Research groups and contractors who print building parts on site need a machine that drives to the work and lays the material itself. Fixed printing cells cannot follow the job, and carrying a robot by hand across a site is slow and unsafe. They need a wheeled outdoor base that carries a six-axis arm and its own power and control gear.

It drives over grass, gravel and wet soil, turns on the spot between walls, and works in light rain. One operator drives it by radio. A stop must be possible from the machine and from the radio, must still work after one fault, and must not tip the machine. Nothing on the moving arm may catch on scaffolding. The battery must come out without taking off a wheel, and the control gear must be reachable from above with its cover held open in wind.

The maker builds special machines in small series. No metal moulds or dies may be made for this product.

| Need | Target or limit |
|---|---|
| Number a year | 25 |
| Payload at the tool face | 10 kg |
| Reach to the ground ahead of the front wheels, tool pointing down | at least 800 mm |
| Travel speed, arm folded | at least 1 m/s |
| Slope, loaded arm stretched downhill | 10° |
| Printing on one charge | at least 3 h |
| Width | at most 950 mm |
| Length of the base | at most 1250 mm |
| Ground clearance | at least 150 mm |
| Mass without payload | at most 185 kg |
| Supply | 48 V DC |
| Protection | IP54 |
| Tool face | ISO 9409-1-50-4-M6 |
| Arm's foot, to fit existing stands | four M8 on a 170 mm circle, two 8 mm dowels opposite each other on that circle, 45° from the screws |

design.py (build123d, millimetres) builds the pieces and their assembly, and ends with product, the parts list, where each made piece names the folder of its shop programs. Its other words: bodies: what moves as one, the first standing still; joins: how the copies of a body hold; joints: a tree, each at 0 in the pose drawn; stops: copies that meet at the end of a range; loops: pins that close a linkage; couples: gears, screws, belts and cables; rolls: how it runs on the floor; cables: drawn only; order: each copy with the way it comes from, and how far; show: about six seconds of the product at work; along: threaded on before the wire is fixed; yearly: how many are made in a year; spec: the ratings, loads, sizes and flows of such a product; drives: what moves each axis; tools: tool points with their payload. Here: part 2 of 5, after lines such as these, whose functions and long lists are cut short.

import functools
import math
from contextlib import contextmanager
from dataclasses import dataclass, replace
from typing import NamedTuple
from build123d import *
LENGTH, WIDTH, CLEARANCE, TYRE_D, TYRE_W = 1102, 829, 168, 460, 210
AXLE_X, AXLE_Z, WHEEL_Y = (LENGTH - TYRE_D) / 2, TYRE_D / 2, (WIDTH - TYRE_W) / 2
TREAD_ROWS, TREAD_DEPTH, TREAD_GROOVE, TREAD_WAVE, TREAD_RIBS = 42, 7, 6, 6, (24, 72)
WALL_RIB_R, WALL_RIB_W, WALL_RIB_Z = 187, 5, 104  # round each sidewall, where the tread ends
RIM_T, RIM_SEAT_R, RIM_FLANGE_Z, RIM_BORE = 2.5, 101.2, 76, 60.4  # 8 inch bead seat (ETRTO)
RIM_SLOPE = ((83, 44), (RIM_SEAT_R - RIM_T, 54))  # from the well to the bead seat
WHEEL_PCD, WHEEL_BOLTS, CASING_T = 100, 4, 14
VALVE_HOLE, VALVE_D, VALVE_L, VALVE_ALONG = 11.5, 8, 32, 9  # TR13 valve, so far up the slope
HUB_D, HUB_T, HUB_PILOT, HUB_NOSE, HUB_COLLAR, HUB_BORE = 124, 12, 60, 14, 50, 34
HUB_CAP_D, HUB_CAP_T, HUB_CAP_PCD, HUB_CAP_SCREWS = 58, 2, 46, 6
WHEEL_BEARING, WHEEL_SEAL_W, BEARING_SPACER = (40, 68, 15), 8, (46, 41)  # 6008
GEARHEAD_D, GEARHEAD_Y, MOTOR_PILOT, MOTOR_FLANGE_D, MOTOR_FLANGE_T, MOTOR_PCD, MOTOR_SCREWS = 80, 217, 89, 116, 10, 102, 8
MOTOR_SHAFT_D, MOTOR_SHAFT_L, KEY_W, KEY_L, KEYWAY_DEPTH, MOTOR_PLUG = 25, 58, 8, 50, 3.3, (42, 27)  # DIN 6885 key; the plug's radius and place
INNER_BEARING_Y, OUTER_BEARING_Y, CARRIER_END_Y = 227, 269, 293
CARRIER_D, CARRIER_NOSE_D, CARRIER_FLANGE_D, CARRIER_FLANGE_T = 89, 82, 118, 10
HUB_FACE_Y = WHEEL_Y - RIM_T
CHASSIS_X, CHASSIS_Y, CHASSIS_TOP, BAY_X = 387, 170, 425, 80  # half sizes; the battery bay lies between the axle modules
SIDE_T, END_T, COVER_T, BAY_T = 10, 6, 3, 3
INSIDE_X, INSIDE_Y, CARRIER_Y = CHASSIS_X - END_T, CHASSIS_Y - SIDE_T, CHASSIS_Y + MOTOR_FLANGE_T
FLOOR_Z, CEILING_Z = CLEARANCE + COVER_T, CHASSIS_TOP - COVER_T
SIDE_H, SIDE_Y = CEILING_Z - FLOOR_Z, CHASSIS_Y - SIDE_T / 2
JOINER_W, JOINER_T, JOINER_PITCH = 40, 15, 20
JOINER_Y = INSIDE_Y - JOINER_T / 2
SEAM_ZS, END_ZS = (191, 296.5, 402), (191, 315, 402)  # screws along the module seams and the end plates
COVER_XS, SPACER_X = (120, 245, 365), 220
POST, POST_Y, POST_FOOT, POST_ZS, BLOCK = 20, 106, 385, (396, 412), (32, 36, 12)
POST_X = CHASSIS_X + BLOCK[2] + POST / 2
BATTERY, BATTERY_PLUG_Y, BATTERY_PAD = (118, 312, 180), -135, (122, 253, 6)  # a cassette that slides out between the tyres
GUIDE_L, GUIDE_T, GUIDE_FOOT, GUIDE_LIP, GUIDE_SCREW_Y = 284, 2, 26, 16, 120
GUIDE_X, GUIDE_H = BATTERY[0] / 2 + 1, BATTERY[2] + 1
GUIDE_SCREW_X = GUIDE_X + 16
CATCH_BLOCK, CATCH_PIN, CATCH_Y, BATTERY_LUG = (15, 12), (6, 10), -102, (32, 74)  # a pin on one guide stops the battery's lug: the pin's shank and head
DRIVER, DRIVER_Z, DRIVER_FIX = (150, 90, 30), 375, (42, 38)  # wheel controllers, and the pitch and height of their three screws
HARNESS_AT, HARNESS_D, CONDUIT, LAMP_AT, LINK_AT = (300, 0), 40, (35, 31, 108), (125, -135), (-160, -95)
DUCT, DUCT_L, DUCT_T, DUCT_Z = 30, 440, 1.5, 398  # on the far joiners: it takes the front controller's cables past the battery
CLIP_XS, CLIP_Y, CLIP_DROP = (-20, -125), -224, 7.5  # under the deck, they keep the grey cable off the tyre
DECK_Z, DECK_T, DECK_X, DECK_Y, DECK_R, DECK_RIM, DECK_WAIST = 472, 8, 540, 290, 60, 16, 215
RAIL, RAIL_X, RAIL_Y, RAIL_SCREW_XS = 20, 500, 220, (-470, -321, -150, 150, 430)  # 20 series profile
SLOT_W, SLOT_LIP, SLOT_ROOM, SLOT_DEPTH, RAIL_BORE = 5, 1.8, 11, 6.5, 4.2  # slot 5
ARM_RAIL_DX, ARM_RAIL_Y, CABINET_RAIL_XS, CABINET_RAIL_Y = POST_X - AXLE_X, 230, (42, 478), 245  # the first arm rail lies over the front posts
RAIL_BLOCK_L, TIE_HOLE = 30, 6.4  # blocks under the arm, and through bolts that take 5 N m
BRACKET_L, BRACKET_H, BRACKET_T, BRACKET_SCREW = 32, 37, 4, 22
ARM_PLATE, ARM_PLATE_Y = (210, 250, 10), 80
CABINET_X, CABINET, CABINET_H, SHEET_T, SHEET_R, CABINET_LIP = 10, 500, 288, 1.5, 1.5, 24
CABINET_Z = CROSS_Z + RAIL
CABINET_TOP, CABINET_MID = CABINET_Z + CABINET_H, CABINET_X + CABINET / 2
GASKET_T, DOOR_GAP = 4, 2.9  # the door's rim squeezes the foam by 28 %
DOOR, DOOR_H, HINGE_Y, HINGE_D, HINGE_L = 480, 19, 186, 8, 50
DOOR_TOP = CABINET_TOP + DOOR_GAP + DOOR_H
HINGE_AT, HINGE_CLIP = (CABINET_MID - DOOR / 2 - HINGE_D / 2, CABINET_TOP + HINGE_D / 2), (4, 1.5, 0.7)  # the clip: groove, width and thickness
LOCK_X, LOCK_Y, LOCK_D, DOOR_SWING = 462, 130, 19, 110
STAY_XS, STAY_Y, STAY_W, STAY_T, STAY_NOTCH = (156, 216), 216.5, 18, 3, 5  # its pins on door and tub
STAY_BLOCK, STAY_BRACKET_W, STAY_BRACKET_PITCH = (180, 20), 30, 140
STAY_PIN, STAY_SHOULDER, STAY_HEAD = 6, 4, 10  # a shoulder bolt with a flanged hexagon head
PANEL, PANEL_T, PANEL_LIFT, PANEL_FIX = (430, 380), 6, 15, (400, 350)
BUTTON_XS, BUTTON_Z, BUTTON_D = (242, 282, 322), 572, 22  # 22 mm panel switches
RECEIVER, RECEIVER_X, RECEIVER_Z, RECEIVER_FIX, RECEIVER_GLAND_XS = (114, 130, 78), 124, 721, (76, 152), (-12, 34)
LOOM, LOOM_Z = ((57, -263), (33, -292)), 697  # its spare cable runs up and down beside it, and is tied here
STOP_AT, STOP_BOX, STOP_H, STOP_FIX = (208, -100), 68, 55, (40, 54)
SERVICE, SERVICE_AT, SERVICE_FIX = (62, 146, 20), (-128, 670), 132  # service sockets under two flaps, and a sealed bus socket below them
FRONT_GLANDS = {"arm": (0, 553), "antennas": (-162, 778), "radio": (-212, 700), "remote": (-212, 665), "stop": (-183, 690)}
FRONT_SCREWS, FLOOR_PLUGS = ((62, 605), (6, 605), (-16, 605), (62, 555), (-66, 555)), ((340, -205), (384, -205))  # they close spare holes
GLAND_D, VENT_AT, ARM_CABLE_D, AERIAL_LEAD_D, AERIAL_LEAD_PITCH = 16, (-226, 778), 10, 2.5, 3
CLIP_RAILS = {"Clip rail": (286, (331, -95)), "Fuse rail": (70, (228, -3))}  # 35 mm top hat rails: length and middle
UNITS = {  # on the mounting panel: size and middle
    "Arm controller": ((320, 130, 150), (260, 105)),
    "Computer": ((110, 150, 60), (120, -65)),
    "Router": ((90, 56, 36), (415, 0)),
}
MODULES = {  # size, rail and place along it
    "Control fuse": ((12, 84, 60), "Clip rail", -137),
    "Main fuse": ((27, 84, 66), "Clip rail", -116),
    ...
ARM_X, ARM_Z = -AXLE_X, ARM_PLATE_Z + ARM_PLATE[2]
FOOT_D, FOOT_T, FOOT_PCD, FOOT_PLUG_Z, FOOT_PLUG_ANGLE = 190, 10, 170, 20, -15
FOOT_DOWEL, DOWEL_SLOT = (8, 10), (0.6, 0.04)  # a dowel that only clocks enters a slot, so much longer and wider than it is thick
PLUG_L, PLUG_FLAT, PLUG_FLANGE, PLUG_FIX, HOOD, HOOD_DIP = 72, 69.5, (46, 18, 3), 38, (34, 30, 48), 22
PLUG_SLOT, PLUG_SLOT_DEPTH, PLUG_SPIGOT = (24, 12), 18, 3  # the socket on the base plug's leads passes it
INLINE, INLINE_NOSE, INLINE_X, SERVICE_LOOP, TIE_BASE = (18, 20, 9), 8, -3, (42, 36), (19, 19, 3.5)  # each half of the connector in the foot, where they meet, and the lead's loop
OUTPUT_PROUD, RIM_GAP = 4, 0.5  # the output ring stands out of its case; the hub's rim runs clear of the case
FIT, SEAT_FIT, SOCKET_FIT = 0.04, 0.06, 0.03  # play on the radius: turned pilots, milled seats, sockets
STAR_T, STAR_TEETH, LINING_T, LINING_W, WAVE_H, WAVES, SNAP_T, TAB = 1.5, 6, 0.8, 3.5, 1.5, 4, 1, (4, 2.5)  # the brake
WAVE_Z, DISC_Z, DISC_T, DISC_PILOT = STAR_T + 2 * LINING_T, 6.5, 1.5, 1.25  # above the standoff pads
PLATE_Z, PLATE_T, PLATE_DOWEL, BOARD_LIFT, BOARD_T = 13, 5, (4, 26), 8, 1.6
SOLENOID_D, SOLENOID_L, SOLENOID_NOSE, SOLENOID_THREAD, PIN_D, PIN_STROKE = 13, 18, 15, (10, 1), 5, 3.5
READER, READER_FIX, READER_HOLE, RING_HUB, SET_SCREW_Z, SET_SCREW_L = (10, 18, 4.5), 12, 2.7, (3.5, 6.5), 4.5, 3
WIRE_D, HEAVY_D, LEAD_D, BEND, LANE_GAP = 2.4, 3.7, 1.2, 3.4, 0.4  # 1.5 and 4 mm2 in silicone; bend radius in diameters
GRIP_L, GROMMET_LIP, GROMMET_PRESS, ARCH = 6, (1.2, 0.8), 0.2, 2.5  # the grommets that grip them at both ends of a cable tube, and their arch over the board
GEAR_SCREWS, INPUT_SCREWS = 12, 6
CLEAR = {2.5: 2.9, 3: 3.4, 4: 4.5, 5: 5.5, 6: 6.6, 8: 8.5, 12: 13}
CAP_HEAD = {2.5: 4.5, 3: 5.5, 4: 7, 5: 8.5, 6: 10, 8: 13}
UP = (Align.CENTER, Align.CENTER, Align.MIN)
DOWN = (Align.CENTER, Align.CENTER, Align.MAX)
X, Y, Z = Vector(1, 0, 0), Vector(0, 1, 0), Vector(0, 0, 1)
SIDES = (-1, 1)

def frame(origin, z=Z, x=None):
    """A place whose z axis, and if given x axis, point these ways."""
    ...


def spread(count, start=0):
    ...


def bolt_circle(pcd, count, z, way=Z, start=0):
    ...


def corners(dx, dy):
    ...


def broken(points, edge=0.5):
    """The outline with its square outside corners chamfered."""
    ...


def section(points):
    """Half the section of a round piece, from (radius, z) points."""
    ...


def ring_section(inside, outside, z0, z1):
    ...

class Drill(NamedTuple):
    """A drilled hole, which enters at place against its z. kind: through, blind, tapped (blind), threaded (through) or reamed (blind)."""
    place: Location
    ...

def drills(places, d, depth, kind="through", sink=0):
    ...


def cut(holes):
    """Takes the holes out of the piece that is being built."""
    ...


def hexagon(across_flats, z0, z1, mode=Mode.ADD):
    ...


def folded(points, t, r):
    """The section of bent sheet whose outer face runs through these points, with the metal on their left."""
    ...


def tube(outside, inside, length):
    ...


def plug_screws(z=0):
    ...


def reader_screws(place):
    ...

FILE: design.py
# ======== Arm: bought parts, in the joint's coordinates

def make_reducer_housing(j):
    g = j.gear
    with BuildPart() as part:
        revolve(section(broken([(g.shaft_d / 2 + 0.4, j.seat_z - 2), (g.out_d / 2 + 0.4, j.seat_z - 2), (g.out_d / 2 + 0.4, j.face_z + OUTPUT_PROUD), (g.body_d / 2, j.face_z + OUTPUT_PROUD),
                                (g.body_d / 2, j.seat_z - g.flange_t), (g.flange_d / 2, j.seat_z - g.flange_t), (g.flange_d / 2, j.seat_z), (g.body_d / 2, j.seat_z),
                                (g.body_d / 2, j.seat_z + g.depth), (g.shaft_d / 2 + 0.4, j.seat_z + g.depth)])))
        cut(drills(bolt_circle(g.pcd, GEAR_SCREWS, j.seat_z), g.screw + 0.5, g.flange_t))
    return part.part


def reducer_output_holes(j):
    return drills(bolt_circle(j.gear.out_pcd, GEAR_SCREWS, j.face_z, -Z), j.gear.screw, 1.5 * j.gear.screw + 1.5, "tapped")


def make_reducer_output(j):
    """The rigid ring, on the unit's crossed roller bearing."""
    inside, outside = j.gear.shaft_d / 2 + 0.4, j.gear.out_d / 2
    with BuildPart() as part:
        revolve(section(broken([(inside, j.face_z), (outside, j.face_z), (outside, j.seat_z - 2.3), (inside, j.seat_z - 2.3)])))
        cut(reducer_output_holes(j))
    return part.part


def reducer_input_holes(j):
    return drills(bolt_circle(j.gear.in_pcd, INPUT_SCREWS, j.input_z), j.gear.in_screw, 9, "threaded")


def make_reducer_input(j):
    """The wave generator's hollow shaft."""
    g, neck = j.gear, j.seat_z + j.gear.depth + 0.4
    with BuildPart() as part:
        revolve(section([(g.bore / 2, j.face_z + 0.5), (g.shaft_d / 2, j.face_z + 0.5), (g.shaft_d / 2, neck), (g.in_d / 2, neck), (g.in_d / 2, j.input_z),
                         (g.bore / 2 + 0.5, j.input_z), (g.bore / 2, j.input_z - 0.5)]))
        cut(reducer_input_holes(j))
    return part.part


def make_stator(j):
    with BuildPart() as part:
        revolve(section(broken([(j.motor.gap_d / 2, j.stack_z), (j.motor.d / 2, j.stack_z), (j.motor.d / 2, j.stack_top), (j.motor.gap_d / 2, j.stack_top)], 0.3)))
        revolve(ring_section(j.motor.gap_d + 3, 2 * j.winding_r, j.stack_z, j.stack_top), mode=Mode.SUBTRACT)  # room for the windings, between 18 teeth
        with Locations((0, 0, j.stack_z)):
            with PolarLocations((j.motor.d + j.motor.gap_d) / 4 - j.motor.rim / 2, 18):
                Box((j.motor.d - j.motor.gap_d) / 2 - j.motor.rim - 1.5, 3, j.motor.stack, align=UP)
    return part.part


def make_windings(j):
    with BuildPart() as part:
        revolve(ring_section(j.motor.gap_d + 3, 2 * j.winding_r, j.stack_z - j.motor.winding, j.stack_top + j.motor.winding))
        add(make_stator(j), mode=Mode.SUBTRACT)
    return part.part


def make_rotor(j):
    inside, outside = j.motor.bore / 2, j.motor.gap_d / 2 - 0.6
    with BuildPart() as part:
        revolve(section(broken([(inside, j.stack_z), (outside, j.stack_z), (outside, j.stack_top), (inside, j.stack_top)])))
    return part.part


def make_lining(j):
    return tube(j.star_seat + 2 * LINING_W, j.star_seat + 0.2, LINING_T)


def make_wave_spring(j):
    """With a gap; it presses 0.2 into the pressure ring."""
    t, inside = j.wave[0], j.star_seat / 2 + 0.5
    lifts = {a: (WAVE_H - t + 0.2) * (1 + math.cos(math.radians(WAVES * a))) / 2 - 0.2 for a in spread(48)[1:]}
    with BuildPart() as part:
        loft([ring_section(2 * inside, 2 * inside + 7, z, z + t).rotate(Axis.Z, a) for a, z in lifts.items()], ruled=True)
    return part.part


def make_snap_ring(groove_d, width, t):
    with BuildPart() as part:
        with BuildSketch():
            Circle(groove_d / 2 + width)
            Circle(groove_d / 2, mode=Mode.SUBTRACT)
            with Locations((groove_d / 2, 0)):
                Rectangle(3 * width, 3, mode=Mode.SUBTRACT)
        extrude(amount=t)
    return part.part


def make_encoder_disc(j):
    with BuildPart() as part:
        revolve(ring_section(j.gear.bore, 2 * j.disc_r, 0, DISC_T))
        cut(drills(bolt_circle(j.gear.in_pcd, INPUT_SCREWS, DISC_T), CLEAR[j.gear.in_screw], DISC_T))
    return part.part


def set_screw_hole(j):
    """It faces the low side of the housing's rim."""
    return Drill(frame((-j.tube_d / 2 - RING_HUB[0], 0, SET_SCREW_Z), -X), 2.5, RING_HUB[0], "threaded")


def make_encoder_ring(j):
    """From the mounting plate's top. Its H6 bore is centred by the ground cable tube, its collar stands on the bearing's inner ring, and a set screw holds it.
    Its rim runs 0.5 from the read head, which is set with a shim. What run-out is left is mapped against the motor's encoder over one turn, and stored on the board."""
    bore, hub, rim = j.tube_d / 2, j.tube_d / 2 + RING_HUB[0], j.disc_r - 4.5
    with BuildPart() as part:
        revolve(section([(bore, 0), (bore + 1, 0), (bore + 1, 0.5), (rim, 0.5), (rim, 3), (rim - 2.5, 3), (rim - 2.5, 2), (hub, 2), (hub, RING_HUB[1]), (bore, RING_HUB[1])]))
        cut([set_screw_hole(j)._replace(depth=RING_HUB[0] + 0.5)])
    return part.part


def lanes(wire):
    """48 V, the return and the bus pair lie side by side: the place and the diameter of each."""
    return [((k - 1) * (wire + LANE_GAP), d) for k, d in enumerate((wire, wire, min(wire, WIRE_D)))]


def grip_holes(wire):
    """A grommet is split along them. They are 0.4 smaller than the wires, and drawn closed on them."""
    for x, d in lanes(wire):
        with Locations((x, 0)):
            Cylinder(d / 2, 60, mode=Mode.SUBTRACT)


def make_tube_grommet(j, wire):
    """It grips the wires at the output end of the cable tube, so that their twist stays inside it."""
    r, tight = j.tube_bore / 2, j.tube_bore / 2 + GROMMET_PRESS
    with BuildPart() as part:
        revolve(section([(0, GRIP_L - 1), (0, -1), (r + 1.5, -1), (r + 1.5, 0), (tight, 0), (tight, GRIP_L - 2), (r - 0.3, GRIP_L - 1)]))
        grip_holes(wire)
    return part.part


def make_board_grommet(j, wire):
    """From the board's top. It grips the wires inside the cable tube's mouth, 1 clear of its turning wall, and its bell leads them over the board's edge to the plugs."""
    (socket, _), (lip, t), r = j.plugs.tube, GROMMET_LIP, j.board_bore / 2
    floor, tight, skirt, throat = socket.leads[0][1] - BEND * socket.wire, r + GROMMET_PRESS, j.tube_bore / 2 - 1, 1.5 * socket.wire + LANE_GAP + 0.4
    outside = [(skirt - 0.5, floor - GRIP_L), (skirt, floor - GRIP_L + 0.5), (skirt, -BOARD_T - t), (tight, -BOARD_T - t), (r + t, -BOARD_T), (tight, -BOARD_T), (tight, 0), (r + lip, 0), (r + lip, t)]
    with BuildPart() as part:
        revolve(section([(0, floor - GRIP_L), *outside, (r + 0.4, t), (r - 0.7, 0), (throat + 0.3, -BOARD_T - t), (throat, floor), (0, floor)]))
        grip_holes(wire)
    return part.part


def reader_holes(tapped):
    return drills(reader_screws(Pos(0, 0, READER[2])), *((2.5, READER[2], "threaded") if tapped else (READER_HOLE, READER[2])))


def make_read_head(tapped):
    with BuildPart() as part:
        Box(*READER, align=UP)
        chamfer(part.edges().filter_by(Axis.Z), 1)
        cut(reader_holes(tapped))
    return part.part


def make_solenoid():
    """Tubular, with a threaded nose that guides the pin to within 1.5 of the star. Its own spring pushes the pin out when the coil is off."""
    guide, armature, low, nose, neck = PIN_D / 2 + 0.05, 3.6, SOLENOID_L - 8 - PIN_STROKE, 4.25, SOLENOID_THREAD[0] / 2
    with BuildPart() as part:
        revolve(section([(guide, -SOLENOID_NOSE), (nose, -SOLENOID_NOSE), (nose, -PLATE_T), (neck, -PLATE_T), (neck, 0), (SOLENOID_D / 2, 0), (SOLENOID_D / 2, SOLENOID_L), (0, SOLENOID_L),
                         (0, SOLENOID_L - 2), (armature, SOLENOID_L - 2), (armature, low), (guide, low)]))
    return part.part


def make_brake_pin():
    """Drawn pulled in: the brake is off."""
    tip = -SOLENOID_NOSE
    with BuildPart() as part:
        revolve(section([(0, tip), (PIN_D / 2 - 0.5, tip), (PIN_D / 2, tip + 0.5), (PIN_D / 2, SOLENOID_L - 8), (3.5, SOLENOID_L - 8), (3.5, SOLENOID_L - 2), (0, SOLENOID_L - 2)]))
    return part.part


HOOD_PLACE = Pos(0, 0, PLUG_L) * Rot(0, -HOOD_DIP, 0)


def make_base_plug():
    """Round connector on the foot, with its sealed flange and its locking clip."""
    wide, high, t = PLUG_FLANGE
    with BuildPart() as part:
        revolve(section([(0, 0), (high / 2 - 0.5, 0), (high / 2 - 0.5, 26), (15, 28), (15, 40), (13, 41), (13, 46), (15, 47), (15, PLUG_L + 10), (0, PLUG_L + 10)]))
        case((high, wide, t), 3)
        with BuildSketch():
            SlotOverall(*(size - 0.2 for size in PLUG_SLOT), rotation=90)
        extrude(amount=-PLUG_SPIGOT)
        with Locations((9, 0, 42)):
            Box(36, 26, 28)
        split(bisect_by=Plane(HOOD_PLACE), keep=Keep.BOTTOM)
        cut(drills(plug_screws(t), CLEAR[4], t))
    return part.part


def make_plug_hood():
    with BuildPart() as part:
        Box(*HOOD, align=UP)
        fillet(part.edges().filter_by(Axis.Z), 4)
    return part.part


def inline_outline(grown=0):
    """Across the connector in the foot, whose leads run along x."""
    outline = Face.make_rect(INLINE[1] + 2 * grown, INLINE[2] + 2 * grown)
    return Plane.YZ * outline.fillet_2d(3 + grown, outline.vertices())


def make_foot_socket():
    """On the base plug's short leads. Its contacts, key and latch are not drawn"""
    with BuildPart() as part:
        extrude(inline_outline(), INLINE[0], dir=X)
        extrude(inline_outline(-1), INLINE_NOSE, dir=X, mode=Mode.SUBTRACT)
    return part.part


def make_foot_plug():
    """On the base joint's lead."""
    with BuildPart() as part:
        extrude(inline_outline(), INLINE[0], dir=-X)
        extrude(inline_outline(-1.05), INLINE_NOSE - 0.2, dir=X)
    return part.part


INLINE_Z = TIE_BASE[2] + INLINE[2] / 2


def make_socket_tie():
    """An adhesive base with a tie round the socket in the foot."""
    with BuildPart() as part:
        case(TIE_BASE, 2)
        extrude(Pos(0, 0, INLINE_Z) * (inline_outline(1) - inline_outline()), 1.8, both=True)
    return part.part


def make_tool_socket():
    """M8, eight pins."""
    with BuildPart() as part:
        revolve(section([(0, -11), (4, -11), (4, 0), (5, 0), (5, 2), (4, 2), (4, 6), (2.8, 6), (2.8, 1), (0, 1)]))
    return part.part


# ======== Wheels. Their z is the axle, pointing outward.

def rim_line():
    """The dished side of a rim half, from the centre hole to the lip."""
    seat, flange = RIM_SEAT_R - RIM_T, RIM_FLANGE_Z + RIM_T
    with BuildLine(Plane.XZ) as line:
        FilletPolyline((RIM_BORE / 2, RIM_T), (73, RIM_T), *RIM_SLOPE, (seat, flange), (109, flange), (113.5, 83), radius=6)
    return line.wire()


def valve_place():
    """Square to the rim's slope, so that the valve leans toward the axle and an air chuck has room."""
    low, high = (Vector(r, 0, z) for r, z in RIM_SLOPE)
    slope = (high - low).normalized()
    return frame(low + slope * VALVE_ALONG, slope.cross(Y), slope)


def rim_holes(valve):
    return drills(bolt_circle(WHEEL_PCD, WHEEL_BOLTS, RIM_T), CLEAR[12], RIM_T) + ([Drill(valve_place() * Pos(0, 0, 1), VALVE_HOLE, RIM_T + 2)] if valve else [])


def rim_half(valve):
    dish = rim_line()
    backs = [dish.offset_2d(RIM_T, side=s, closed=False) for s in (Side.LEFT, Side.RIGHT)]
    back = min(backs, key=lambda w: w.bounding_box().min.Z)
    ends = [Edge.make_line(dish @ k, min((back @ 0, back @ 1), key=lambda p: (p - dish @ k).length)) for k in (0, 1)]
    with BuildPart() as part:
        revolve(Face(Wire([*dish.edges(), *back.edges(), *ends])))
        cut(rim_holes(valve))
    return part.part


def make_rim_half():
    return rim_half(valve=True)


def make_inner_rim_half():
    return rim_half(valve=False)


def tyre_section(inset, bead):
    """The casing, drawn in by inset, down to the given bead points."""
    r, w = TYRE_D / 2 - inset, TYRE_W / 2 - inset
    crown, shoulder, cheek = (r - 8, w - 29), (r - 24, w - 9), (r - 62 + inset, w)
    with BuildSketch(Plane.XZ) as sketch:
        with BuildLine():
            ThreePointArc((crown[0], -crown[1]), (r, 0), crown)
            for s in SIDES:
                a, b, c, *rest = [(p[0], s * p[1]) for p in (crown, shoulder, cheek, *bead)]
                RadiusArc(a, b, -s * 30)
                RadiusArc(b, c, -s * 90)
                RadiusArc(c, rest[0], -s * 80)
                Polyline(*rest, (rest[-1][0], 0))
        make_face()
    return sketch.sketch


CASING_INSIDE = [(126, 76), (RIM_SEAT_R + 3, 62)]


def make_tyre():
    """18 x 8.50-8 turf tyre: five rows of wavy blocks, and a rib round each sidewall."""
    bead = [(119, 86), (113, RIM_FLANGE_Z), (RIM_SEAT_R + 5, RIM_FLANGE_Z), (RIM_SEAT_R, RIM_FLANGE_Z - 5)]
    casing = tyre_section(0, bead) - tyre_section(CASING_T, [*CASING_INSIDE, (RIM_SEAT_R - 5, 62)])
    rib = ((-WALL_RIB_W, -5), (WALL_RIB_W, -5), (WALL_RIB_W / 4, 0), (-WALL_RIB_W / 2, 0))
    casing += [section([(WALL_RIB_R + r, s * (WALL_RIB_Z + z)) for r, z in rib[::s]]) for s in SIDES]
    with BuildPart() as tread:  # the layer that the grooves are cut in
        revolve(ring_section(TYRE_D - 76, TYRE_D + 10, -TYRE_W / 2 - 5, TYRE_W / 2 + 5))
        revolve(tyre_section(TREAD_DEPTH, [(125, 80), (110, 60)]), mode=Mode.SUBTRACT)
    near, far = TREAD_RIBS
    half = [(TREAD_WAVE, 6), (-TREAD_WAVE, near - 6), (-TREAD_WAVE, near + 6), (TREAD_WAVE, 2 * near - 6), (TREAD_WAVE, 2 * near + 6), (-TREAD_WAVE, far - 6), (-TREAD_WAVE, far + 6),
            (0, far + 18), (0, TYRE_W / 2 + 2)]
    wave = [(y, -z) for y, z in half[::-1]] + half
    with BuildPart() as groove:
        with BuildSketch(Plane.YZ.offset(TYRE_D / 2 + 2)):
            Polygon(*[(y + TREAD_GROOVE / 2, z) for y, z in wave], *[(y - TREAD_GROOVE / 2, z) for y, z in wave[::-1]], align=None)
        extrude(amount=-36)
        add(tread.part, mode=Mode.INTERSECT)
    step = 360 / TREAD_ROWS
    with BuildPart() as row:
        revolve(Rot(0, 0, -step / 2) * casing, revolution_arc=step)
        for z in (-far, -near, near, far):
            floor = TYRE_D / 2 - TREAD_DEPTH + 2 - z * z / 720
            revolve(ring_section(2 * floor, TYRE_D + 2, z - 1.5, z + 1.5), mode=Mode.SUBTRACT)
        add(groove.part, mode=Mode.SUBTRACT)
    skin = row.faces().sort_by(SortBy.AREA)[:-2]  # all but the two cut faces
    with BuildPart() as part:
        add(Solid(Shell([face.rotate(Axis.Z, angle) for angle in spread(TREAD_ROWS) for face in skin])), clean=False)
    return part.part


def make_inner_tube():
    """It fills the casing and the well between the rim halves."""
    outside = tyre_section(CASING_T, [*CASING_INSIDE, (RIM_SEAT_R + 1, 50), (87, 40)])
    inside = tyre_section(CASING_T + 2, [(127, 74), (RIM_SEAT_R + 5, 61), (RIM_SEAT_R + 3, 48), (89, 38)])
    with BuildPart() as part:
        revolve(outside)
        stem = section([(0, -7), (VALVE_HOLE / 2 - 0.1, -7), (VALVE_HOLE / 2 - 0.1, 6), (VALVE_D / 2, 16), (VALVE_D / 2, VALVE_L), (0, VALVE_L)])
        add(Solid.revolve(stem, 360, Axis.Z).moved(valve_place()))
        revolve(inside, mode=Mode.SUBTRACT)
    return part.part


def carrier_profile():
    """z is the distance from the vehicle's middle. The bearing seats are N7."""
    seat, gear, flange_top, nose = WHEEL_BEARING[1] / 2 - 0.012, GEARHEAD_D / 2 + 0.05, CARRIER_Y + CARRIER_FLANGE_T, GEARHEAD_Y + 7
    shoulder = INNER_BEARING_Y + WHEEL_BEARING[2]
    return broken([(gear, CARRIER_Y), (CARRIER_FLANGE_D / 2, CARRIER_Y), (CARRIER_FLANGE_D / 2, flange_top),
                   (CARRIER_D / 2, flange_top), (CARRIER_D / 2, nose), (CARRIER_NOSE_D / 2, nose + 8), (CARRIER_NOSE_D / 2, CARRIER_END_Y), (seat, CARRIER_END_Y),
                   (seat, OUTER_BEARING_Y), (seat - 3, OUTER_BEARING_Y), (seat - 3, shoulder), (seat, shoulder), (seat, GEARHEAD_Y + 1), (gear, GEARHEAD_Y + 1)])


def motor_screws(z):
    """They go in from outside, through carrier and gearmotor: with them out, the whole drive draws out of the side plate."""
    return bolt_circle(MOTOR_PCD, MOTOR_SCREWS, z, start=180 / MOTOR_SCREWS)


def carrier_holes():
    return drills(motor_screws(CARRIER_Y + CARRIER_FLANGE_T), CLEAR[6], CARRIER_FLANGE_T)


def make_hub_carrier():
    with BuildPart() as part:
        revolve(section(carrier_profile()))
        cut(carrier_holes())
    return part.part


BEARING_SPACER_L = OUTER_BEARING_Y - INNER_BEARING_Y - WHEEL_BEARING[2]


def make_bearing_spacer():
    """It lies between the inner rings, so that the hub is pressed in past the balls."""
    return tube(*BEARING_SPACER, BEARING_SPACER_L)


HUB_END_Y, HUB_NOSE_Y, KEYWAY_R = GEARHEAD_Y + 4, HUB_FACE_Y + HUB_NOSE, MOTOR_SHAFT_D / 2 + KEYWAY_DEPTH
HUB_CLIP, HUB_GROOVE = (4.4, 1.75), (18.75, INNER_BEARING_Y - 1.85, 1.85)  # DIN 471: width and thickness; radius, z and width
HUB_WAIST = (WHEEL_BEARING[0] / 2 - 0.25, INNER_BEARING_Y + WHEEL_BEARING[2] + 1, BEARING_SPACER_L - 2)


def hub_profile():
    bore, shaft, back, shoulder = MOTOR_SHAFT_D / 2 + FIT / 2, WHEEL_BEARING[0] / 2 + 0.005, HUB_FACE_Y - HUB_T, OUTER_BEARING_Y + WHEEL_BEARING[2]
    return broken([(bore, HUB_END_Y), (shaft, HUB_END_Y), (shaft, shoulder), (HUB_COLLAR / 2, shoulder), (HUB_COLLAR / 2, back), (HUB_D / 2, back), (HUB_D / 2, HUB_FACE_Y),
                   (HUB_PILOT / 2, HUB_FACE_Y), (HUB_PILOT / 2, HUB_NOSE_Y), (HUB_BORE / 2, HUB_NOSE_Y), (HUB_BORE / 2, shoulder + 4), (bore, shoulder + 4)])


def hub_cap_screws(z):
    return bolt_circle(HUB_CAP_PCD, HUB_CAP_SCREWS, z)


def hub_holes():
    """Threads for the wheel bolts and the cap, and ways to the gearmotor's screws."""
    return [*drills(bolt_circle(WHEEL_PCD, WHEEL_BOLTS, HUB_FACE_Y), 12, HUB_T, "threaded"), *drills(motor_screws(HUB_FACE_Y), CAP_HEAD[6] + 2, HUB_T),
            *drills(hub_cap_screws(HUB_NOSE_Y), 5, 10, "tapped")]


def make_wheel_hub():
    with BuildPart() as part:
        revolve(section(hub_profile()))
        for r, z, width in (HUB_GROOVE, HUB_WAIST):
            revolve(ring_section(2 * r, HUB_COLLAR, z, z + width), mode=Mode.SUBTRACT)
        with Locations((KEYWAY_R / 2, 0, HUB_END_Y)):
            Box(KEYWAY_R, KEY_W + FIT / 2, HUB_FACE_Y - HUB_END_Y, align=UP, mode=Mode.SUBTRACT)
        cut(hub_holes())
    return part.part


def make_hub_cap():
    with BuildPart() as part:
        Cylinder(HUB_CAP_D / 2, HUB_CAP_T, align=UP)
        cut(drills(hub_cap_screws(HUB_CAP_T), CLEAR[5], HUB_CAP_T))
    return part.part


def make_gearmotor():
    """From the middle outward: encoder and brake with the plug, motor, planetary stages with the flange. All behind the flange passes the side plate's hole."""
    r, pilot = GEARHEAD_D / 2, INSIDE_Y + 2
    with BuildPart() as part:
        revolve(section([(0, 8), (32, 8), (35, 11), (35, 42), (r + 3, 42), (r + 3, 122), (r, 122), (r, pilot), (MOTOR_PILOT / 2 - 1, pilot), (MOTOR_PILOT / 2, pilot + 1), (MOTOR_PILOT / 2, CHASSIS_Y),
                         (MOTOR_FLANGE_D / 2, CHASSIS_Y), (MOTOR_FLANGE_D / 2, CARRIER_Y), (r, CARRIER_Y), (r, GEARHEAD_Y - 1), (r - 1, GEARHEAD_Y), (15.1, GEARHEAD_Y), (15.1, GEARHEAD_Y - 15),
                         (20.1, GEARHEAD_Y - 15), (20.1, GEARHEAD_Y - 25), (0, GEARHEAD_Y - 25)]))
        with Locations((0, *MOTOR_PLUG)):
            Box(20, 12, 24, align=(Align.CENTER, Align.MAX, Align.CENTER))
        cut(drills(motor_screws(CARRIER_Y), CLEAR[6], MOTOR_FLANGE_T))
    return part.part


def make_gearmotor_shaft():
    """With its key."""
    r, end = MOTOR_SHAFT_D / 2, GEARHEAD_Y + MOTOR_SHAFT_L
    with BuildPart() as part:
        revolve(section([(0, GEARHEAD_Y - 24.9), (20, GEARHEAD_Y - 24.9), (20, GEARHEAD_Y - 15.1), (15, GEARHEAD_Y - 15.1), (15, GEARHEAD_Y + 2), (r, GEARHEAD_Y + 2),
                         (r, end - 1), (r - 1, end), (0, end)]))
        with BuildSketch(Plane.YZ):
            with Locations((0, end - 4 - KEY_L / 2)):
                SlotOverall(KEY_L, KEY_W, rotation=90)
        extrude(amount=KEYWAY_R - 0.3)
    return part.part


def make_wheel_seal():
    with BuildPart() as part:
        lip, case = HUB_COLLAR / 2, WHEEL_BEARING[1] / 2 + 0.12
        revolve(section([(case - 2, 0), (case - 0.5, 0), (case, 0.5), (case, WHEEL_SEAL_W), (lip + 2, WHEEL_SEAL_W), (lip, 3), (lip + 2, 2), (lip + 3.5, 6), (case - 2, 6)]))
    return part.part


# ======== Chassis. Plates lie on z = 0; the side and end plates have the height over the floor as y.

def edge_holes(points, way, depth=11):
    return drills([frame((x, y, SIDE_T / 2), way) for x, y in points], 5, depth, "tapped")


def side_plate_holes():
    tops = [(x, CEILING_Z) for x in (*COVER_XS[::2], SPACER_X)]
    return [*edge_holes(tops, Y, 14), *edge_holes([(x, FLOOR_Z) for x in COVER_XS[:2]], -Y), *edge_holes([(INSIDE_X, z) for z in END_ZS], X, 12)]

def make_side_plate():
    with BuildPart() as part:
        with BuildSketch():
            with Locations((BAY_X, FLOOR_Z)):
                Rectangle(INSIDE_X - BAY_X, SIDE_H, align=Align.MIN)
            with Locations((AXLE_X, AXLE_Z)):
                Circle(MOTOR_PILOT / 2 + 0.15, mode=Mode.SUBTRACT)
        extrude(amount=SIDE_T)
        cut(side_plate_holes() + side_plate_through())
    return part.part


def side_plate_through():
    seam = [frame((BAY_X + JOINER_PITCH / 2, z, SIDE_T)) for z in SEAM_ZS]
    return drills([Pos(AXLE_X, AXLE_Z) * p for p in motor_screws(SIDE_T)], 6, SIDE_T, "threaded") + drills(seam, CLEAR[5], SIDE_T)


def plate(size, t, holes, middle=(0, 0), radius=0):
    """A flat rectangle with round holes (x, y, diameter)."""
    with BuildPart() as part:
        with BuildSketch() as outline:
            with Locations(middle):
                Rectangle(*size)
            if radius:
                fillet(outline.vertices(), radius)
        extrude(amount=t)
        cut([h if isinstance(h, Drill) else Drill(frame((h[0], h[1], t)), h[2], t) for h in holes])
    return part.part


MID_Z = (FLOOR_Z + CEILING_Z) / 2
BAY_SCREWS = [(s * (BAY_X - JOINER_PITCH / 2), z) for s in SIDES for z in SEAM_ZS]
END_SCREWS = [(s * SIDE_Y, z) for s in SIDES for z in END_ZS]
DRIVER_SCREWS = [(k * DRIVER_FIX[0], DRIVER_Z + DRIVER_FIX[1]) for k in (-1, 0, 1)]
POST_SCREWS = [(s * POST_Y, z) for s in SIDES for z in POST_ZS]
JOINERS = corners(2 * BAY_X, 2 * JOINER_Y)
FLOOR_SCREWS = [*JOINERS, *(p for x in COVER_XS[:2] for p in corners(2 * x, 2 * SIDE_Y))]
COVER_SCREWS = [p for x in COVER_XS[::2] for p in corners(2 * x, 2 * SIDE_Y)]
SPACERS = [*JOINERS, *corners(2 * SPACER_X, 2 * SIDE_Y)]
GUIDE_SCREWS = corners(2 * GUIDE_SCREW_X, 2 * GUIDE_SCREW_Y)
POSTS = corners(2 * POST_X, 2 * POST_Y)


def sized(points, d):
    return [(x, y, d) for x, y in points]


def make_bay_panel():
    return plate((2 * BAY_X - 0.4, SIDE_H - 0.4), BAY_T, sized(BAY_SCREWS, CLEAR[5]), (0, MID_Z), 0.5)


def end_plate_holes():
    return [Drill(frame((y, z, END_T)), d, END_T) for y, z, d in sized(END_SCREWS, CLEAR[5]) + sized(DRIVER_SCREWS, CLEAR[5]) + sized(POST_SCREWS, CLEAR[6])]


def make_end_plate():
    return plate((2 * CHASSIS_Y, CHASSIS_TOP - CLEARANCE), END_T, end_plate_holes(), (0, MID_Z), 3)


def make_floor():
    return plate((2 * INSIDE_X, 2 * CHASSIS_Y), COVER_T, sized(FLOOR_SCREWS + GUIDE_SCREWS, CLEAR[5]))


def make_top_cover():
    return plate((2 * INSIDE_X, 2 * CHASSIS_Y), COVER_T, [*sized(COVER_SCREWS + SPACERS, CLEAR[5]), (*HARNESS_AT, HARNESS_D), *sized([LAMP_AT, LINK_AT], GLAND_D + 0.3)])


def joiner_holes():
    faces = [frame((s * JOINER_PITCH / 2, JOINER_T / 2, z - FLOOR_Z), Y) for s in SIDES for z in SEAM_ZS]
    duct = Drill(frame((0, -JOINER_T / 2, DUCT_Z - FLOOR_Z), -Y), 5, 9, "tapped")
    return drills(faces, 5, JOINER_T, "threaded") + [duct] + drills([frame((0, 0, 0), -Z), frame((0, 0, SIDE_H))], 5, 14, "tapped")


def make_joiner():
    """The upright bar behind each seam between modules."""
    with BuildPart() as part:
        Box(JOINER_W, JOINER_T, SIDE_H, align=UP)
        cut(joiner_holes())
    return part.part


def make_battery_guide():
    """A Z of sheet: its foot lies on the floor, and its lip over the battery."""
    line = [(GUIDE_X - GUIDE_LIP, GUIDE_H), (GUIDE_X, GUIDE_H), (GUIDE_X, 0), (GUIDE_X + GUIDE_FOOT, 0)]
    with BuildPart() as part:
        extrude(Plane.XZ * folded(line, GUIDE_T, GUIDE_T), GUIDE_L / 2, both=True)
        cut(drills([frame((GUIDE_SCREW_X, s * GUIDE_SCREW_Y, GUIDE_T)) for s in SIDES], CLEAR[5], GUIDE_T))
    return part.part


def catch_hole():
    return Drill(frame((-CATCH_BLOCK[0] / 2, 0, CATCH_BLOCK[1] / 2), -X), CATCH_PIN[0], CATCH_BLOCK[0])


def make_catch_block():
    """Welded on a guide's lip, it holds the catch pin."""
    with BuildPart() as part:
        Box(CATCH_BLOCK[0], CATCH_BLOCK[1], CATCH_BLOCK[1], align=UP)
        cut([catch_hole()])
    return part.part


def make_catch_pin():
    """Its balls lock it behind the block, and are drawn as a bead; a press on its button lets them in."""
    shank, head, end = CATCH_PIN[0] / 2 - FIT, CATCH_PIN[1] / 2, -CATCH_BLOCK[0] - 6
    balls, back = CATCH_PIN[0] / 2 + 0.5, -CATCH_BLOCK[0] - 0.2
    with BuildPart() as part:
        revolve(section([(0, end), (shank - 0.5, end), (shank, end + 0.5), (shank, back - 2.5), (balls, back - 1), (balls, back), (shank, back), (shank, 0),
                         (head, 0), (head, 16), (2.5, 16), (2.5, 19), (0, 19)]))
    return part.part


def make_battery_pad():
    """Foam inside a bay panel: it plugs the opening, and the battery squeezes it by a third."""
    return plate(BATTERY_PAD[:2], BATTERY_PAD[2], [], radius=1)


def post_holes():
    return drills([frame((POST / 2, 0, z - POST_FOOT), X) for z in POST_ZS], CLEAR[6], POST) + [Drill(frame((0, 0, DECK_Z - POST_FOOT)), 6, 14, "tapped")]


def make_deck_post():
    with BuildPart() as part:
        Box(POST, POST, DECK_Z - POST_FOOT, align=UP)
        cut(post_holes())
    return part.part


def block_holes():
    return drills([frame((0, z - sum(POST_ZS) / 2, BLOCK[2])) for z in POST_ZS], CLEAR[6], BLOCK[2])


def make_post_block():
    return plate(BLOCK[:2], BLOCK[2], block_holes(), radius=3)


SPACER_D, SPACER_BORE = 10, 6


def make_deck_spacer():
    return tube(SPACER_D, SPACER_BORE, DECK_Z - CHASSIS_TOP)


# ======== Deck and rails

RAIL_SCREWS = [(x, s * RAIL_Y) for x in RAIL_SCREW_XS for s in SIDES]
TIES = [(ARM_X + x, y) for x, y in corners(2 * ARM_RAIL_DX, 2 * POST_Y)]  # the first two go into the front posts


def deck_holes():
    return [Drill(frame((x, y, DECK_T)), d, DECK_T) for x, y, d in sized(RAIL_SCREWS + SPACERS, CLEAR[5]) + sized(POSTS + TIES[2:], CLEAR[6])]


def make_deck():
    """An open frame: two beams, cross beams over the posts, and a guard loop at each corner."""
    beam_in, beam_out, rim_x, rim_y = JOINER_Y - 12, RAIL_Y + 14, DECK_X - DECK_RIM, DECK_Y - DECK_RIM
    with BuildPart() as part:
        with BuildSketch():
            RectangleRounded(2 * DECK_X, 2 * DECK_Y, DECK_R)
            with Locations(*[(0, s * DECK_Y) for s in SIDES]):
                RectangleRounded(2 * DECK_WAIST, 2 * (DECK_Y - beam_out), 12, mode=Mode.SUBTRACT)
            with BuildSketch(mode=Mode.SUBTRACT) as windows:
                RectangleRounded(2 * rim_x, 2 * rim_y, DECK_R - DECK_RIM)
                with Locations(*[(0, s * (beam_in + beam_out) / 2) for s in SIDES]):
                    Rectangle(2 * POST_X, beam_out - beam_in, mode=Mode.SUBTRACT)
                with Locations(*[(0, s * RAIL_Y) for s in SIDES]):
                    Rectangle(2 * DECK_X, 2 * (beam_out - RAIL_Y), mode=Mode.SUBTRACT)
                with Locations(*[(s * x, 0) for s in SIDES for x in (POST_X, SPACER_X)]):
                    Rectangle(50, 2 * DECK_Y, mode=Mode.SUBTRACT)
                fillet([v for v in windows.vertices() if abs(v.X) < rim_x - 60 or abs(v.Y) < RAIL_Y - 10], 6)
        extrude(amount=DECK_T)
        cut(deck_holes())
    return part.part


def rail_outline(cells):
    """Outline of slotted profile, 20 wide and one or two cells high about its middle."""
    h, lip, floor = RAIL / 2, RAIL / 2 - SLOT_LIP, RAIL / 2 - SLOT_DEPTH
    half = [(SLOT_W / 2, h), (SLOT_W / 2, lip), (SLOT_ROOM / 2, lip), (SLOT_ROOM / 2, lip - 1.3), (2.3, floor)]
    slot = half + [(-x, y) for x, y in half[::-1]]
    corner = [(-h + 1, h), (-h + 0.3, h - 0.3), (-h, h - 1)]
    side = lambda turn, y, points: [(p.X, p.Y + y) for p in (Vector(q).rotate(Axis.Z, turn) for q in points)]
    ends, first = (cells - 1) * h, [(-x, y) for x, y in corner[::-1]]
    left = [p for k in range(cells) for p in side(90, ends - k * RAIL, slot)]
    upper = side(0, ends, first + slot + corner) + left
    return [(round(s * x, 3), round(s * y, 3)) for s in (1, -1) for x, y in upper]


def rail_bores(cells):
    """Middle and diameter of each hollow."""
    return [(0, RAIL_BORE)] if cells == 1 else [(-RAIL / 2, RAIL_BORE), (0, 9), (RAIL / 2, RAIL_BORE)]


def rail(cells, half_length, holes=()):
    with BuildPart() as part:
        with BuildSketch(Plane.YZ):
            Polygon(*rail_outline(cells), align=None)
            for z, d in rail_bores(cells):
                with Locations((0, z)):
                    Circle(d / 2, mode=Mode.SUBTRACT)
        extrude(amount=half_length, both=True)
        if holes:
            cut(holes)
    return part.part


def make_long_rail():
    return rail(1, RAIL_X)


def arm_rail_holes():
    return drills([frame((s * POST_Y, 0, RAIL)) for s in SIDES], TIE_HOLE, 2 * RAIL)


def make_arm_rail():
    return rail(2, ARM_RAIL_Y, arm_rail_holes())


def rail_block_holes():
    return [Drill(frame((RAIL / 2, 0, 0), X), CLEAR[6], RAIL)]


def make_rail_block():
    """It takes the arm's load straight from the arm rail to deck and post."""
    with BuildPart() as part:
        Box(RAIL, RAIL, RAIL_BLOCK_L)
        cut(rail_block_holes())
    return part.part


def cabinet_rail_holes():
    return drills([frame((s * RAIL_Y, 0, RAIL / 2)) for s in SIDES], CLEAR[5], RAIL)


def make_cabinet_rail():
    return rail(1, CABINET_RAIL_Y, cabinet_rail_holes())


ARM_PLATE_SCREWS = corners(2 * ARM_RAIL_DX, 2 * ARM_PLATE_Y)


def arm_plate_holes():
    t = ARM_PLATE[2]
    return [*drills(bolt_circle(FOOT_PCD, 4, t, start=45), 8, t, "threaded"), *drills(bolt_circle(FOOT_PCD, 2, t, start=90), FOOT_DOWEL[0], 6, "reamed"),
            *drills([frame((x, y, t)) for x, y in ARM_PLATE_SCREWS], CLEAR[5], t), *drills([frame((x - ARM_X, y, t)) for x, y in TIES], CLEAR[6], t)]


def make_arm_plate():
    return plate(ARM_PLATE[:2], ARM_PLATE[2], arm_plate_holes(), radius=6)


def make_slot_nut():
    """Its shoulders bear on the slot's lips at z = 0."""
    with BuildPart() as part:
        with BuildSketch(Plane.YZ):
            Polygon((-2.4, 0.8), (-2.4, 0), (-4, 0), (-4, -2.4), (-2.9, -3.7), (2.9, -3.7), (4, -2.4), (4, 0), (2.4, 0), (2.4, 0.8), align=None)
        extrude(amount=5.75, both=True)
        Hole(2.5)
    return part.part


def make_angle_bracket():
    with BuildPart() as part:
        with BuildSketch(Plane.XZ):
            Polygon((0, 0), (BRACKET_L, 0), (BRACKET_L, BRACKET_T), (BRACKET_T, BRACKET_H), (0, BRACKET_H), align=None)
        extrude(amount=RAIL / 2, both=True)
        with Locations((BRACKET_T, 0, BRACKET_T)):
            Box(BRACKET_L, RAIL - 5, BRACKET_H, align=(Align.MIN, Align.CENTER, Align.MIN), mode=Mode.SUBTRACT)
        cut(drills(bracket_screws(), CLEAR[5], BRACKET_T) + [Drill(frame((11, RAIL / 2, 11), Y), 7, RAIL)])
    return part.part


def bracket_screws():
    return [frame((BRACKET_SCREW, 0, BRACKET_T), Z, X), frame((BRACKET_T, 0, 1.5 * RAIL), X, Y)]


def make_rail_cap():
    with BuildPart() as part:
        with BuildSketch():
            RectangleRounded(RAIL, RAIL, 1.5)
        extrude(amount=3)
        Cylinder(RAIL_BORE / 2 + 0.15, 6, align=DOWN)
    return part.part


# ======== Cabinet, in the vehicle's coordinates

CABINET_SCREWS = [(x, s * RAIL_Y) for x in CABINET_RAIL_XS for s in SIDES]
PANEL_SCREWS = [(CABINET_MID + x, y) for x, y in corners(*PANEL_FIX)]
RECEIVER_SCREWS = [(RECEIVER_X + x, RECEIVER_Z + z) for x, z in corners(*RECEIVER_FIX)]
SERVICE_SCREWS = [(SERVICE_AT[0], SERVICE_AT[1] + s * SERVICE_FIX / 2) for s in SIDES]
STOP_SCREWS = [(STOP_AT[0] + s * STOP_FIX[0] / 2, STOP_AT[1] + s * STOP_FIX[1] / 2) for s in SIDES]
STAY_ON_DOOR = Vector(STAY_XS[0], STAY_Y, DOOR_TOP - SHEET_T - STAY_BLOCK[1] / 2)
STAY_ON_TUB = Vector(STAY_XS[1], STAY_Y, CABINET_TOP - SHEET_T - SHEET_R - STAY_BLOCK[1] / 2 - 0.5)
STAY_SCREWS = [(STAY_ON_TUB.X + s * STAY_BRACKET_PITCH / 2, STAY_ON_TUB.Z) for s in SIDES]
TUB_FLOOR_HOLES = [*sized(CABINET_SCREWS + PANEL_SCREWS, CLEAR[5]), *sized(FLOOR_PLUGS, GLAND_D + 0.3), (*HARNESS_AT, HARNESS_D)]
TUB_SIDE_HOLES = {-1: [*sized(RECEIVER_SCREWS, CLEAR[4]), *((x, BUTTON_Z, BUTTON_D + 0.3) for x in BUTTON_XS)], 1: sized(STAY_SCREWS, CLEAR[5])}
FRONT_HOLES = [*sized([*FRONT_GLANDS.values(), VENT_AT], GLAND_D + 0.3), *sized(SERVICE_SCREWS, CLEAR[4]), *sized(FRONT_SCREWS, CLEAR[3]), (*SERVICE_AT, 30)]
DOOR_HOLES = [*sized(STOP_SCREWS, CLEAR[4]), *((LOCK_X, s * LOCK_Y, LOCK_D + 0.3) for s in SIDES)]


def make_cabinet_tub():
    """Floor and both sides, with a lip turned in at the top."""
    y = CABINET / 2
    line = [(-y + CABINET_LIP, CABINET_TOP), (-y, CABINET_TOP), (-y, CABINET_Z), (y, CABINET_Z), (y, CABINET_TOP), (y - CABINET_LIP, CABINET_TOP)]
    with BuildPart() as part:
        extrude(Plane.YZ.offset(CABINET_X) * folded(line, SHEET_T, SHEET_R), CABINET, dir=X)
        cut([Drill(frame((x, y, CABINET_Z + SHEET_T)), d, SHEET_T) for x, y, d in TUB_FLOOR_HOLES])
        cut([Drill(frame((x, side * CABINET / 2, z), side * Y), d, SHEET_T) for side in SIDES for x, z, d in TUB_SIDE_HOLES[side]])
    return part.part


END_LIP_Y, END_RELIEF = CABINET / 2 - CABINET_LIP - 0.5, 2  # the end's lip lies between the tub's


def cabinet_end(holes):
    """Welded into the tub; drawn at the front. The weld fills the reliefs, which are drawn open"""
    low, high, bend = CABINET_Z + SHEET_T, CABINET_TOP - SHEET_T, CABINET_TOP - SHEET_T - SHEET_R
    line = [(CABINET_X + CABINET_LIP, CABINET_TOP), (CABINET_X, CABINET_TOP), (CABINET_X, bend - 3)]
    with BuildPart() as part:
        with BuildSketch(Plane.YZ.offset(CABINET_X)):
            with Locations((0, (low + high) / 2)):
                RectangleRounded(CABINET - 2 * SHEET_T, high - low, SHEET_R)
            with Locations((0, high)):
                Rectangle(2 * (END_LIP_Y + END_RELIEF), 2 * (high - bend + 1), mode=Mode.SUBTRACT)
        extrude(amount=SHEET_T)
        extrude(Plane.XZ * folded(line, SHEET_T, SHEET_R), END_LIP_Y, both=True)
        if holes:
            cut([Drill(frame((CABINET_X, y, z), -X), d, SHEET_T) for y, z, d in holes])
    return part.part


def make_cabinet_front():
    return cabinet_end(FRONT_HOLES)


def make_cabinet_back():
    return cabinet_end([])


def make_door():
    """A shallow tray, upside down. Its corners are welded shut before coating, and drawn as bent"""
    half, flat = DOOR / 2, DOOR / 2 - SHEET_T - SHEET_R
    tray = folded([(half, DOOR_TOP - DOOR_H), (half, DOOR_TOP), (-half, DOOR_TOP), (-half, DOOR_TOP - DOOR_H)], SHEET_T, SHEET_R)
    with BuildPart() as part:
        for plane in (Plane.XZ, Plane.YZ):
            extrude(Pos(CABINET_MID, 0, 0) * (plane * tray), flat, both=True)
        cut([Drill(frame((x, y, DOOR_TOP)), d, SHEET_T) for x, y, d in DOOR_HOLES])
    return part.part


def make_door_gasket():
    with BuildPart() as part:
        with BuildSketch():
            RectangleRounded(DOOR + 6, DOOR + 6, 3)
            with Locations(*[(-DOOR / 2 - 5, s * HINGE_Y - 16) for s in SIDES]):  # room for the hinges, and to slide the door on
                Rectangle(10.5, HINGE_L + 40, mode=Mode.SUBTRACT)
            RectangleRounded(DOOR - 22, DOOR - 22, 3, mode=Mode.SUBTRACT)
        extrude(amount=GASKET_T)
    return part.part


def stay_span(angle):
    """From pin to pin, with the door open so far."""
    axis = Vector(HINGE_AT[0], STAY_Y, HINGE_AT[1])
    return round((axis + (STAY_ON_DOOR - axis).rotate(Axis.Y, -angle) - STAY_ON_TUB).length, 2)


def make_door_stay():
    """The slot's end stops the door past its dead centre. There the stay drops onto the pin by its notch, and holds the door until it is lifted."""
    shut, opened, slot = stay_span(0), stay_span(DOOR_SWING) - 0.2, STAY_PIN + 0.4
    with BuildPart() as part:
        with BuildSketch():
            SlotCenterPoint((opened / 2, 0), (0, 0), STAY_W)
            SlotCenterPoint((opened, -STAY_NOTCH / 2), (opened, 0), STAY_W + 2)
            Circle(STAY_PIN / 2 + 0.15, mode=Mode.SUBTRACT)
            SlotCenterPoint(((shut + opened) / 2, 0), (shut, 0), slot, mode=Mode.SUBTRACT)
            SlotCenterPoint((opened, -STAY_NOTCH / 2), (opened, 0), slot, mode=Mode.SUBTRACT)
        extrude(amount=STAY_T)
    return part.part


def stay_block_holes():
    return [Drill(frame((STAY_BLOCK[1] / 2, 0, 0), X), 5, 10, "tapped")]


def make_stay_block():
    with BuildPart() as part:
        Box(STAY_BLOCK[1], STAY_BLOCK[1], STAY_BLOCK[0])
        cut(stay_block_holes())
    return part.part


def stay_bracket_holes():
    back = [frame((-STAY_BRACKET_W / 2, 0, s * STAY_BRACKET_PITCH / 2), -X) for s in SIDES]
    return [Drill(frame((STAY_BRACKET_W / 2, 0, 0), X), 5, 10, "tapped"), *drills(back, 5, 12.5, "tapped")]


def make_stay_bracket():
    """It comes in with the door, already pinned to the stay, and is screwed to the tub from outside."""
    with BuildPart() as part:
        Box(STAY_BRACKET_W, STAY_BLOCK[1], STAY_BLOCK[0])
        cut(stay_bracket_holes())
    return part.part


def unit_screws(name):
    """Through the two lugs of a unit on the mounting panel."""
    size, (x, y) = UNITS[name]
    return [(x + dx, y + dy) for dx, dy in corners(size[0] + 12, size[1] - 20)]


def clip_rail_screws(name):
    length, (x, y) = CLIP_RAILS[name]
    return [(x + s * (length / 2 - 10), y) for s in SIDES]


def panel_threads():
    points = [*(p for name in UNITS for p in unit_screws(name)), *(p for name in CLIP_RAILS for p in clip_rail_screws(name))]
    return drills([frame((x, y, PANEL_T)) for x, y in points], 4, PANEL_T, "threaded")


def make_mounting_panel():
    return plate(PANEL, PANEL_T, [*sized(PANEL_SCREWS, CLEAR[5]), (*HARNESS_AT, HARNESS_D + 20), *panel_threads()], (CABINET_MID, 0), 5)


# ======== Bought electrics and fittings. Each stands on z = 0.

def case(size, radius=3):
    """A housing with rounded upright corners, added to the piece that is being built."""
    outline = Face.make_rect(*size[:2])
    extrude(outline.fillet_2d(radius, outline.vertices()), size[2], dir=Z)


def make_battery():
    with BuildPart() as part:
        case(BATTERY, 10)
        with Locations((0, BATTERY_PLUG_Y, BATTERY[2])):  # keyed plug
            Box(36, 18, 14, align=UP)
        with Locations((*BATTERY_LUG, BATTERY[2])):  # it meets the catch pin before the battery is right out
            Box(16, 16, 14, align=UP)
        with Locations((0, -BATTERY[1] / 2, BATTERY[2] - 45)):  # a bar in a pocket, to pull it by
            Box(90, 64, 60, mode=Mode.SUBTRACT)
        with Locations((0, 7 - BATTERY[1] / 2, BATTERY[2] - 45)):
            Cylinder(6, 90, rotation=(0, 90, 0))
        with Locations((0, -20, BATTERY[2])):  # carrying handle
            Box(24, 140, 32, align=UP)
            Box(24, 116, 24, align=UP, mode=Mode.SUBTRACT)
    return part.part


def duct_screws(z):
    return [Pos(s * BAY_X, 0, z) for s in SIDES]


def duct_section(half):
    extrude(Face(Wire.make_polygon([(0, y, z) for y, z in (*half, *((-y, z) for y, z in half[::-1]))])), DUCT_L / 2, both=True)


def make_cable_duct():
    """Its floor is screwed to the joiners; each wall ends in a bead for the lid."""
    w, top = DUCT / 2, DUCT - DUCT_T
    with BuildPart() as part:
        duct_section([(w, 0), (w, top - 4.5), (w - 1.7, top - 3), (w - 1.7, top - 1.5), (w - 1.1, top - 1), (w - 1.1, top), (w - 2.7, top), (w - 2.7, top - 3.5), (w - DUCT_T, top - 5), (w - DUCT_T, DUCT_T)])
        cut(drills(duct_screws(DUCT_T), CLEAR[5], DUCT_T))
    return part.part


def make_duct_lid():
    w, top = DUCT / 2, DUCT - DUCT_T
    with BuildPart() as part:
        duct_section([(w, DUCT), (w, top - 2.8), (w - 0.9, top - 2.8), (w - 1.6, top - 1.9), (w - 1.6, top - 1.5), (w - 1, top - 1), (w - 1, top)])
    return part.part


def driver_holes():
    return drills([frame((y, z - DRIVER_Z, 0), -Z) for y, z in DRIVER_SCREWS], 5, 8, "tapped")


def make_wheel_controller():
    with BuildPart() as part:
        case(DRIVER)
        with Locations((0, -18, DRIVER[2])):
            with GridLocations(10, 1, 13, 1):  # fins
                Box(5, 40, 10, mode=Mode.SUBTRACT)
        cut(driver_holes())
    return part.part


def make_unit(name):
    size = UNITS[name][0]
    with BuildPart() as part:
        case(size)
        Box(size[0] + 22, size[1] - 6, 2, align=UP)
        with Locations((0, 0, size[2])):
            with GridLocations(8, 1, int(size[0] / 8) - 3, 1):  # fins
                Box(4, size[1] - 36, 8, mode=Mode.SUBTRACT)
        cut(drills([frame((x, y, 2)) for x, y in corners(size[0] + 12, size[1] - 20)], CLEAR[4], 2))
    return part.part


def make_clip_rail(name):
    length, middle = CLIP_RAILS[name]
    with BuildPart() as part:
        with BuildSketch(Plane.YZ):
            half = [(13.5, 0), (13.5, 6.5), (17.5, 6.5), (17.5, 7.5), (12.5, 7.5), (12.5, 1)]
            Polygon(*half, *[(-y, z) for y, z in half[::-1]], align=None)
        extrude(amount=length / 2, both=True)
        cut(drills([frame((x - middle[0], 0, 1)) for x, _ in clip_rail_screws(name)], CLEAR[4], 1))
    return part.part


def make_module(name):
    """Two sprung catches snap over the clip rail; its terminals are on the two shoulders."""
    width, depth, height = MODULES[name][0]
    with BuildPart() as part:
        with BuildSketch(Plane.YZ):
            catch = [(16.3, 7.5), (16.3, 22), (17.5, 22), (17.5, 6.5), (16.9, 6.5), (17.7, 4), (18.7, 4), (18.7, 22), (20, 22), (20, 4)]
            half = [*catch, (depth / 2, 4), (depth / 2, height - 18), (depth / 2 - 18, height - 18), (depth / 2 - 18, height)]
            Polygon(*half, *[(-y, z) for y, z in half[::-1]], align=None)
        extrude(amount=width / 2, both=True)
    return part.part


def make_grommet(t):
    with BuildPart() as part:
        r = HARNESS_D / 2
        revolve(section([(r - 3, -2), (r + 2, -2), (r + 2, 0), (r, 0), (r, t), (r + 2, t), (r + 2, t + 2), (r - 3, t + 2)]))
    return part.part


def make_conduit():
    return tube(*CONDUIT)


def make_gland(cable_d):
    """Its seal is drawn closed on the cable."""
    with BuildPart() as part:
        revolve(section([(5.5, -9), (GLAND_D / 2, -9), (GLAND_D / 2, 0), (9.5, 0), (9.5, 18), (7, 22), (5.5, 22)]))
        hexagon(21, 0, 4)
        hexagon(21, 8, 16)
        Cylinder(5.5, 50, mode=Mode.SUBTRACT)
        with BuildSketch(Plane.XY.offset(15)):
            Circle(6)
            Circle(cable_d / 2 + 0.05, mode=Mode.SUBTRACT)
        extrude(amount=5)
    return part.part


def make_antenna_gland():
    """A square, split entry for four leads."""
    with BuildPart() as part:
        case((28, 28, 12), 3)
        Cylinder(GLAND_D / 2, 9, align=DOWN)
        with Locations((0, 0, 6)):
            Cylinder(5.5, 15, align=DOWN, mode=Mode.SUBTRACT)
        with Locations(*corners(AERIAL_LEAD_PITCH, AERIAL_LEAD_PITCH)):
            Hole(AERIAL_LEAD_D / 2 + 0.05)
    return part.part


def make_cable_clip():
    """An adhesive base with a tie round one cable, which runs along x."""
    with BuildPart() as part:
        case(TIE_BASE, 2)
        with BuildSketch(Plane.YZ):
            with Locations((0, CLIP_DROP)):
                Circle(4.5)
                Circle(2.8, mode=Mode.SUBTRACT)
        extrude(amount=1.8, both=True)
    return part.part


def make_loom_tie():
    """The same base with a long tie round the receiver's spare cable, in the vehicle's x and y."""
    near, far = map(Vector, LOOM)
    with BuildPart() as part:
        with Locations((near.X - 3, -CABINET / 2, 0)):
            Box(19, 3.5, 19, align=(Align.CENTER, Align.MAX, Align.CENTER))
        with BuildSketch():
            SlotCenterPoint((near + far) / 2, near, 19)
            SlotCenterPoint((near + far) / 2, near, 17, mode=Mode.SUBTRACT)
        extrude(amount=2.4, both=True)
    return part.part


def make_panel_nut(d):
    with BuildPart() as part:
        hexagon(d + 6, 0, 4)
        Hole(d / 2)
    return part.part


def make_knob(top):
    """A lamp, a breather or a blanking plug for a 16 mm hole."""
    with BuildPart() as part:
        revolve(section([(0, -16), (GLAND_D / 2, -16), (GLAND_D / 2, 0), (11, 0), (11, top - 4), (7, top), (0, top)]))
    return part.part


def make_button(keyed):
    with BuildPart() as part:
        revolve(section([(0, -14), (BUTTON_D / 2, -14), (BUTTON_D / 2, 0), (15, 0), (15, 9), (13.5, 11), (11.5, 11), (11, 13), (0, 13.5)]))
        if keyed:
            with Locations((0, 0, 12)):
                Box(2.5, 16, 14, align=UP)
    return part.part


def make_contact_block():
    with BuildPart() as part:
        case((30, 40, 42), 2)
        Cylinder(BUTTON_D / 2, 14, align=UP, mode=Mode.SUBTRACT)
    return part.part


def make_legend_plate():
    with BuildPart() as part:
        case((30, 16, 1.5), 1)
    return part.part
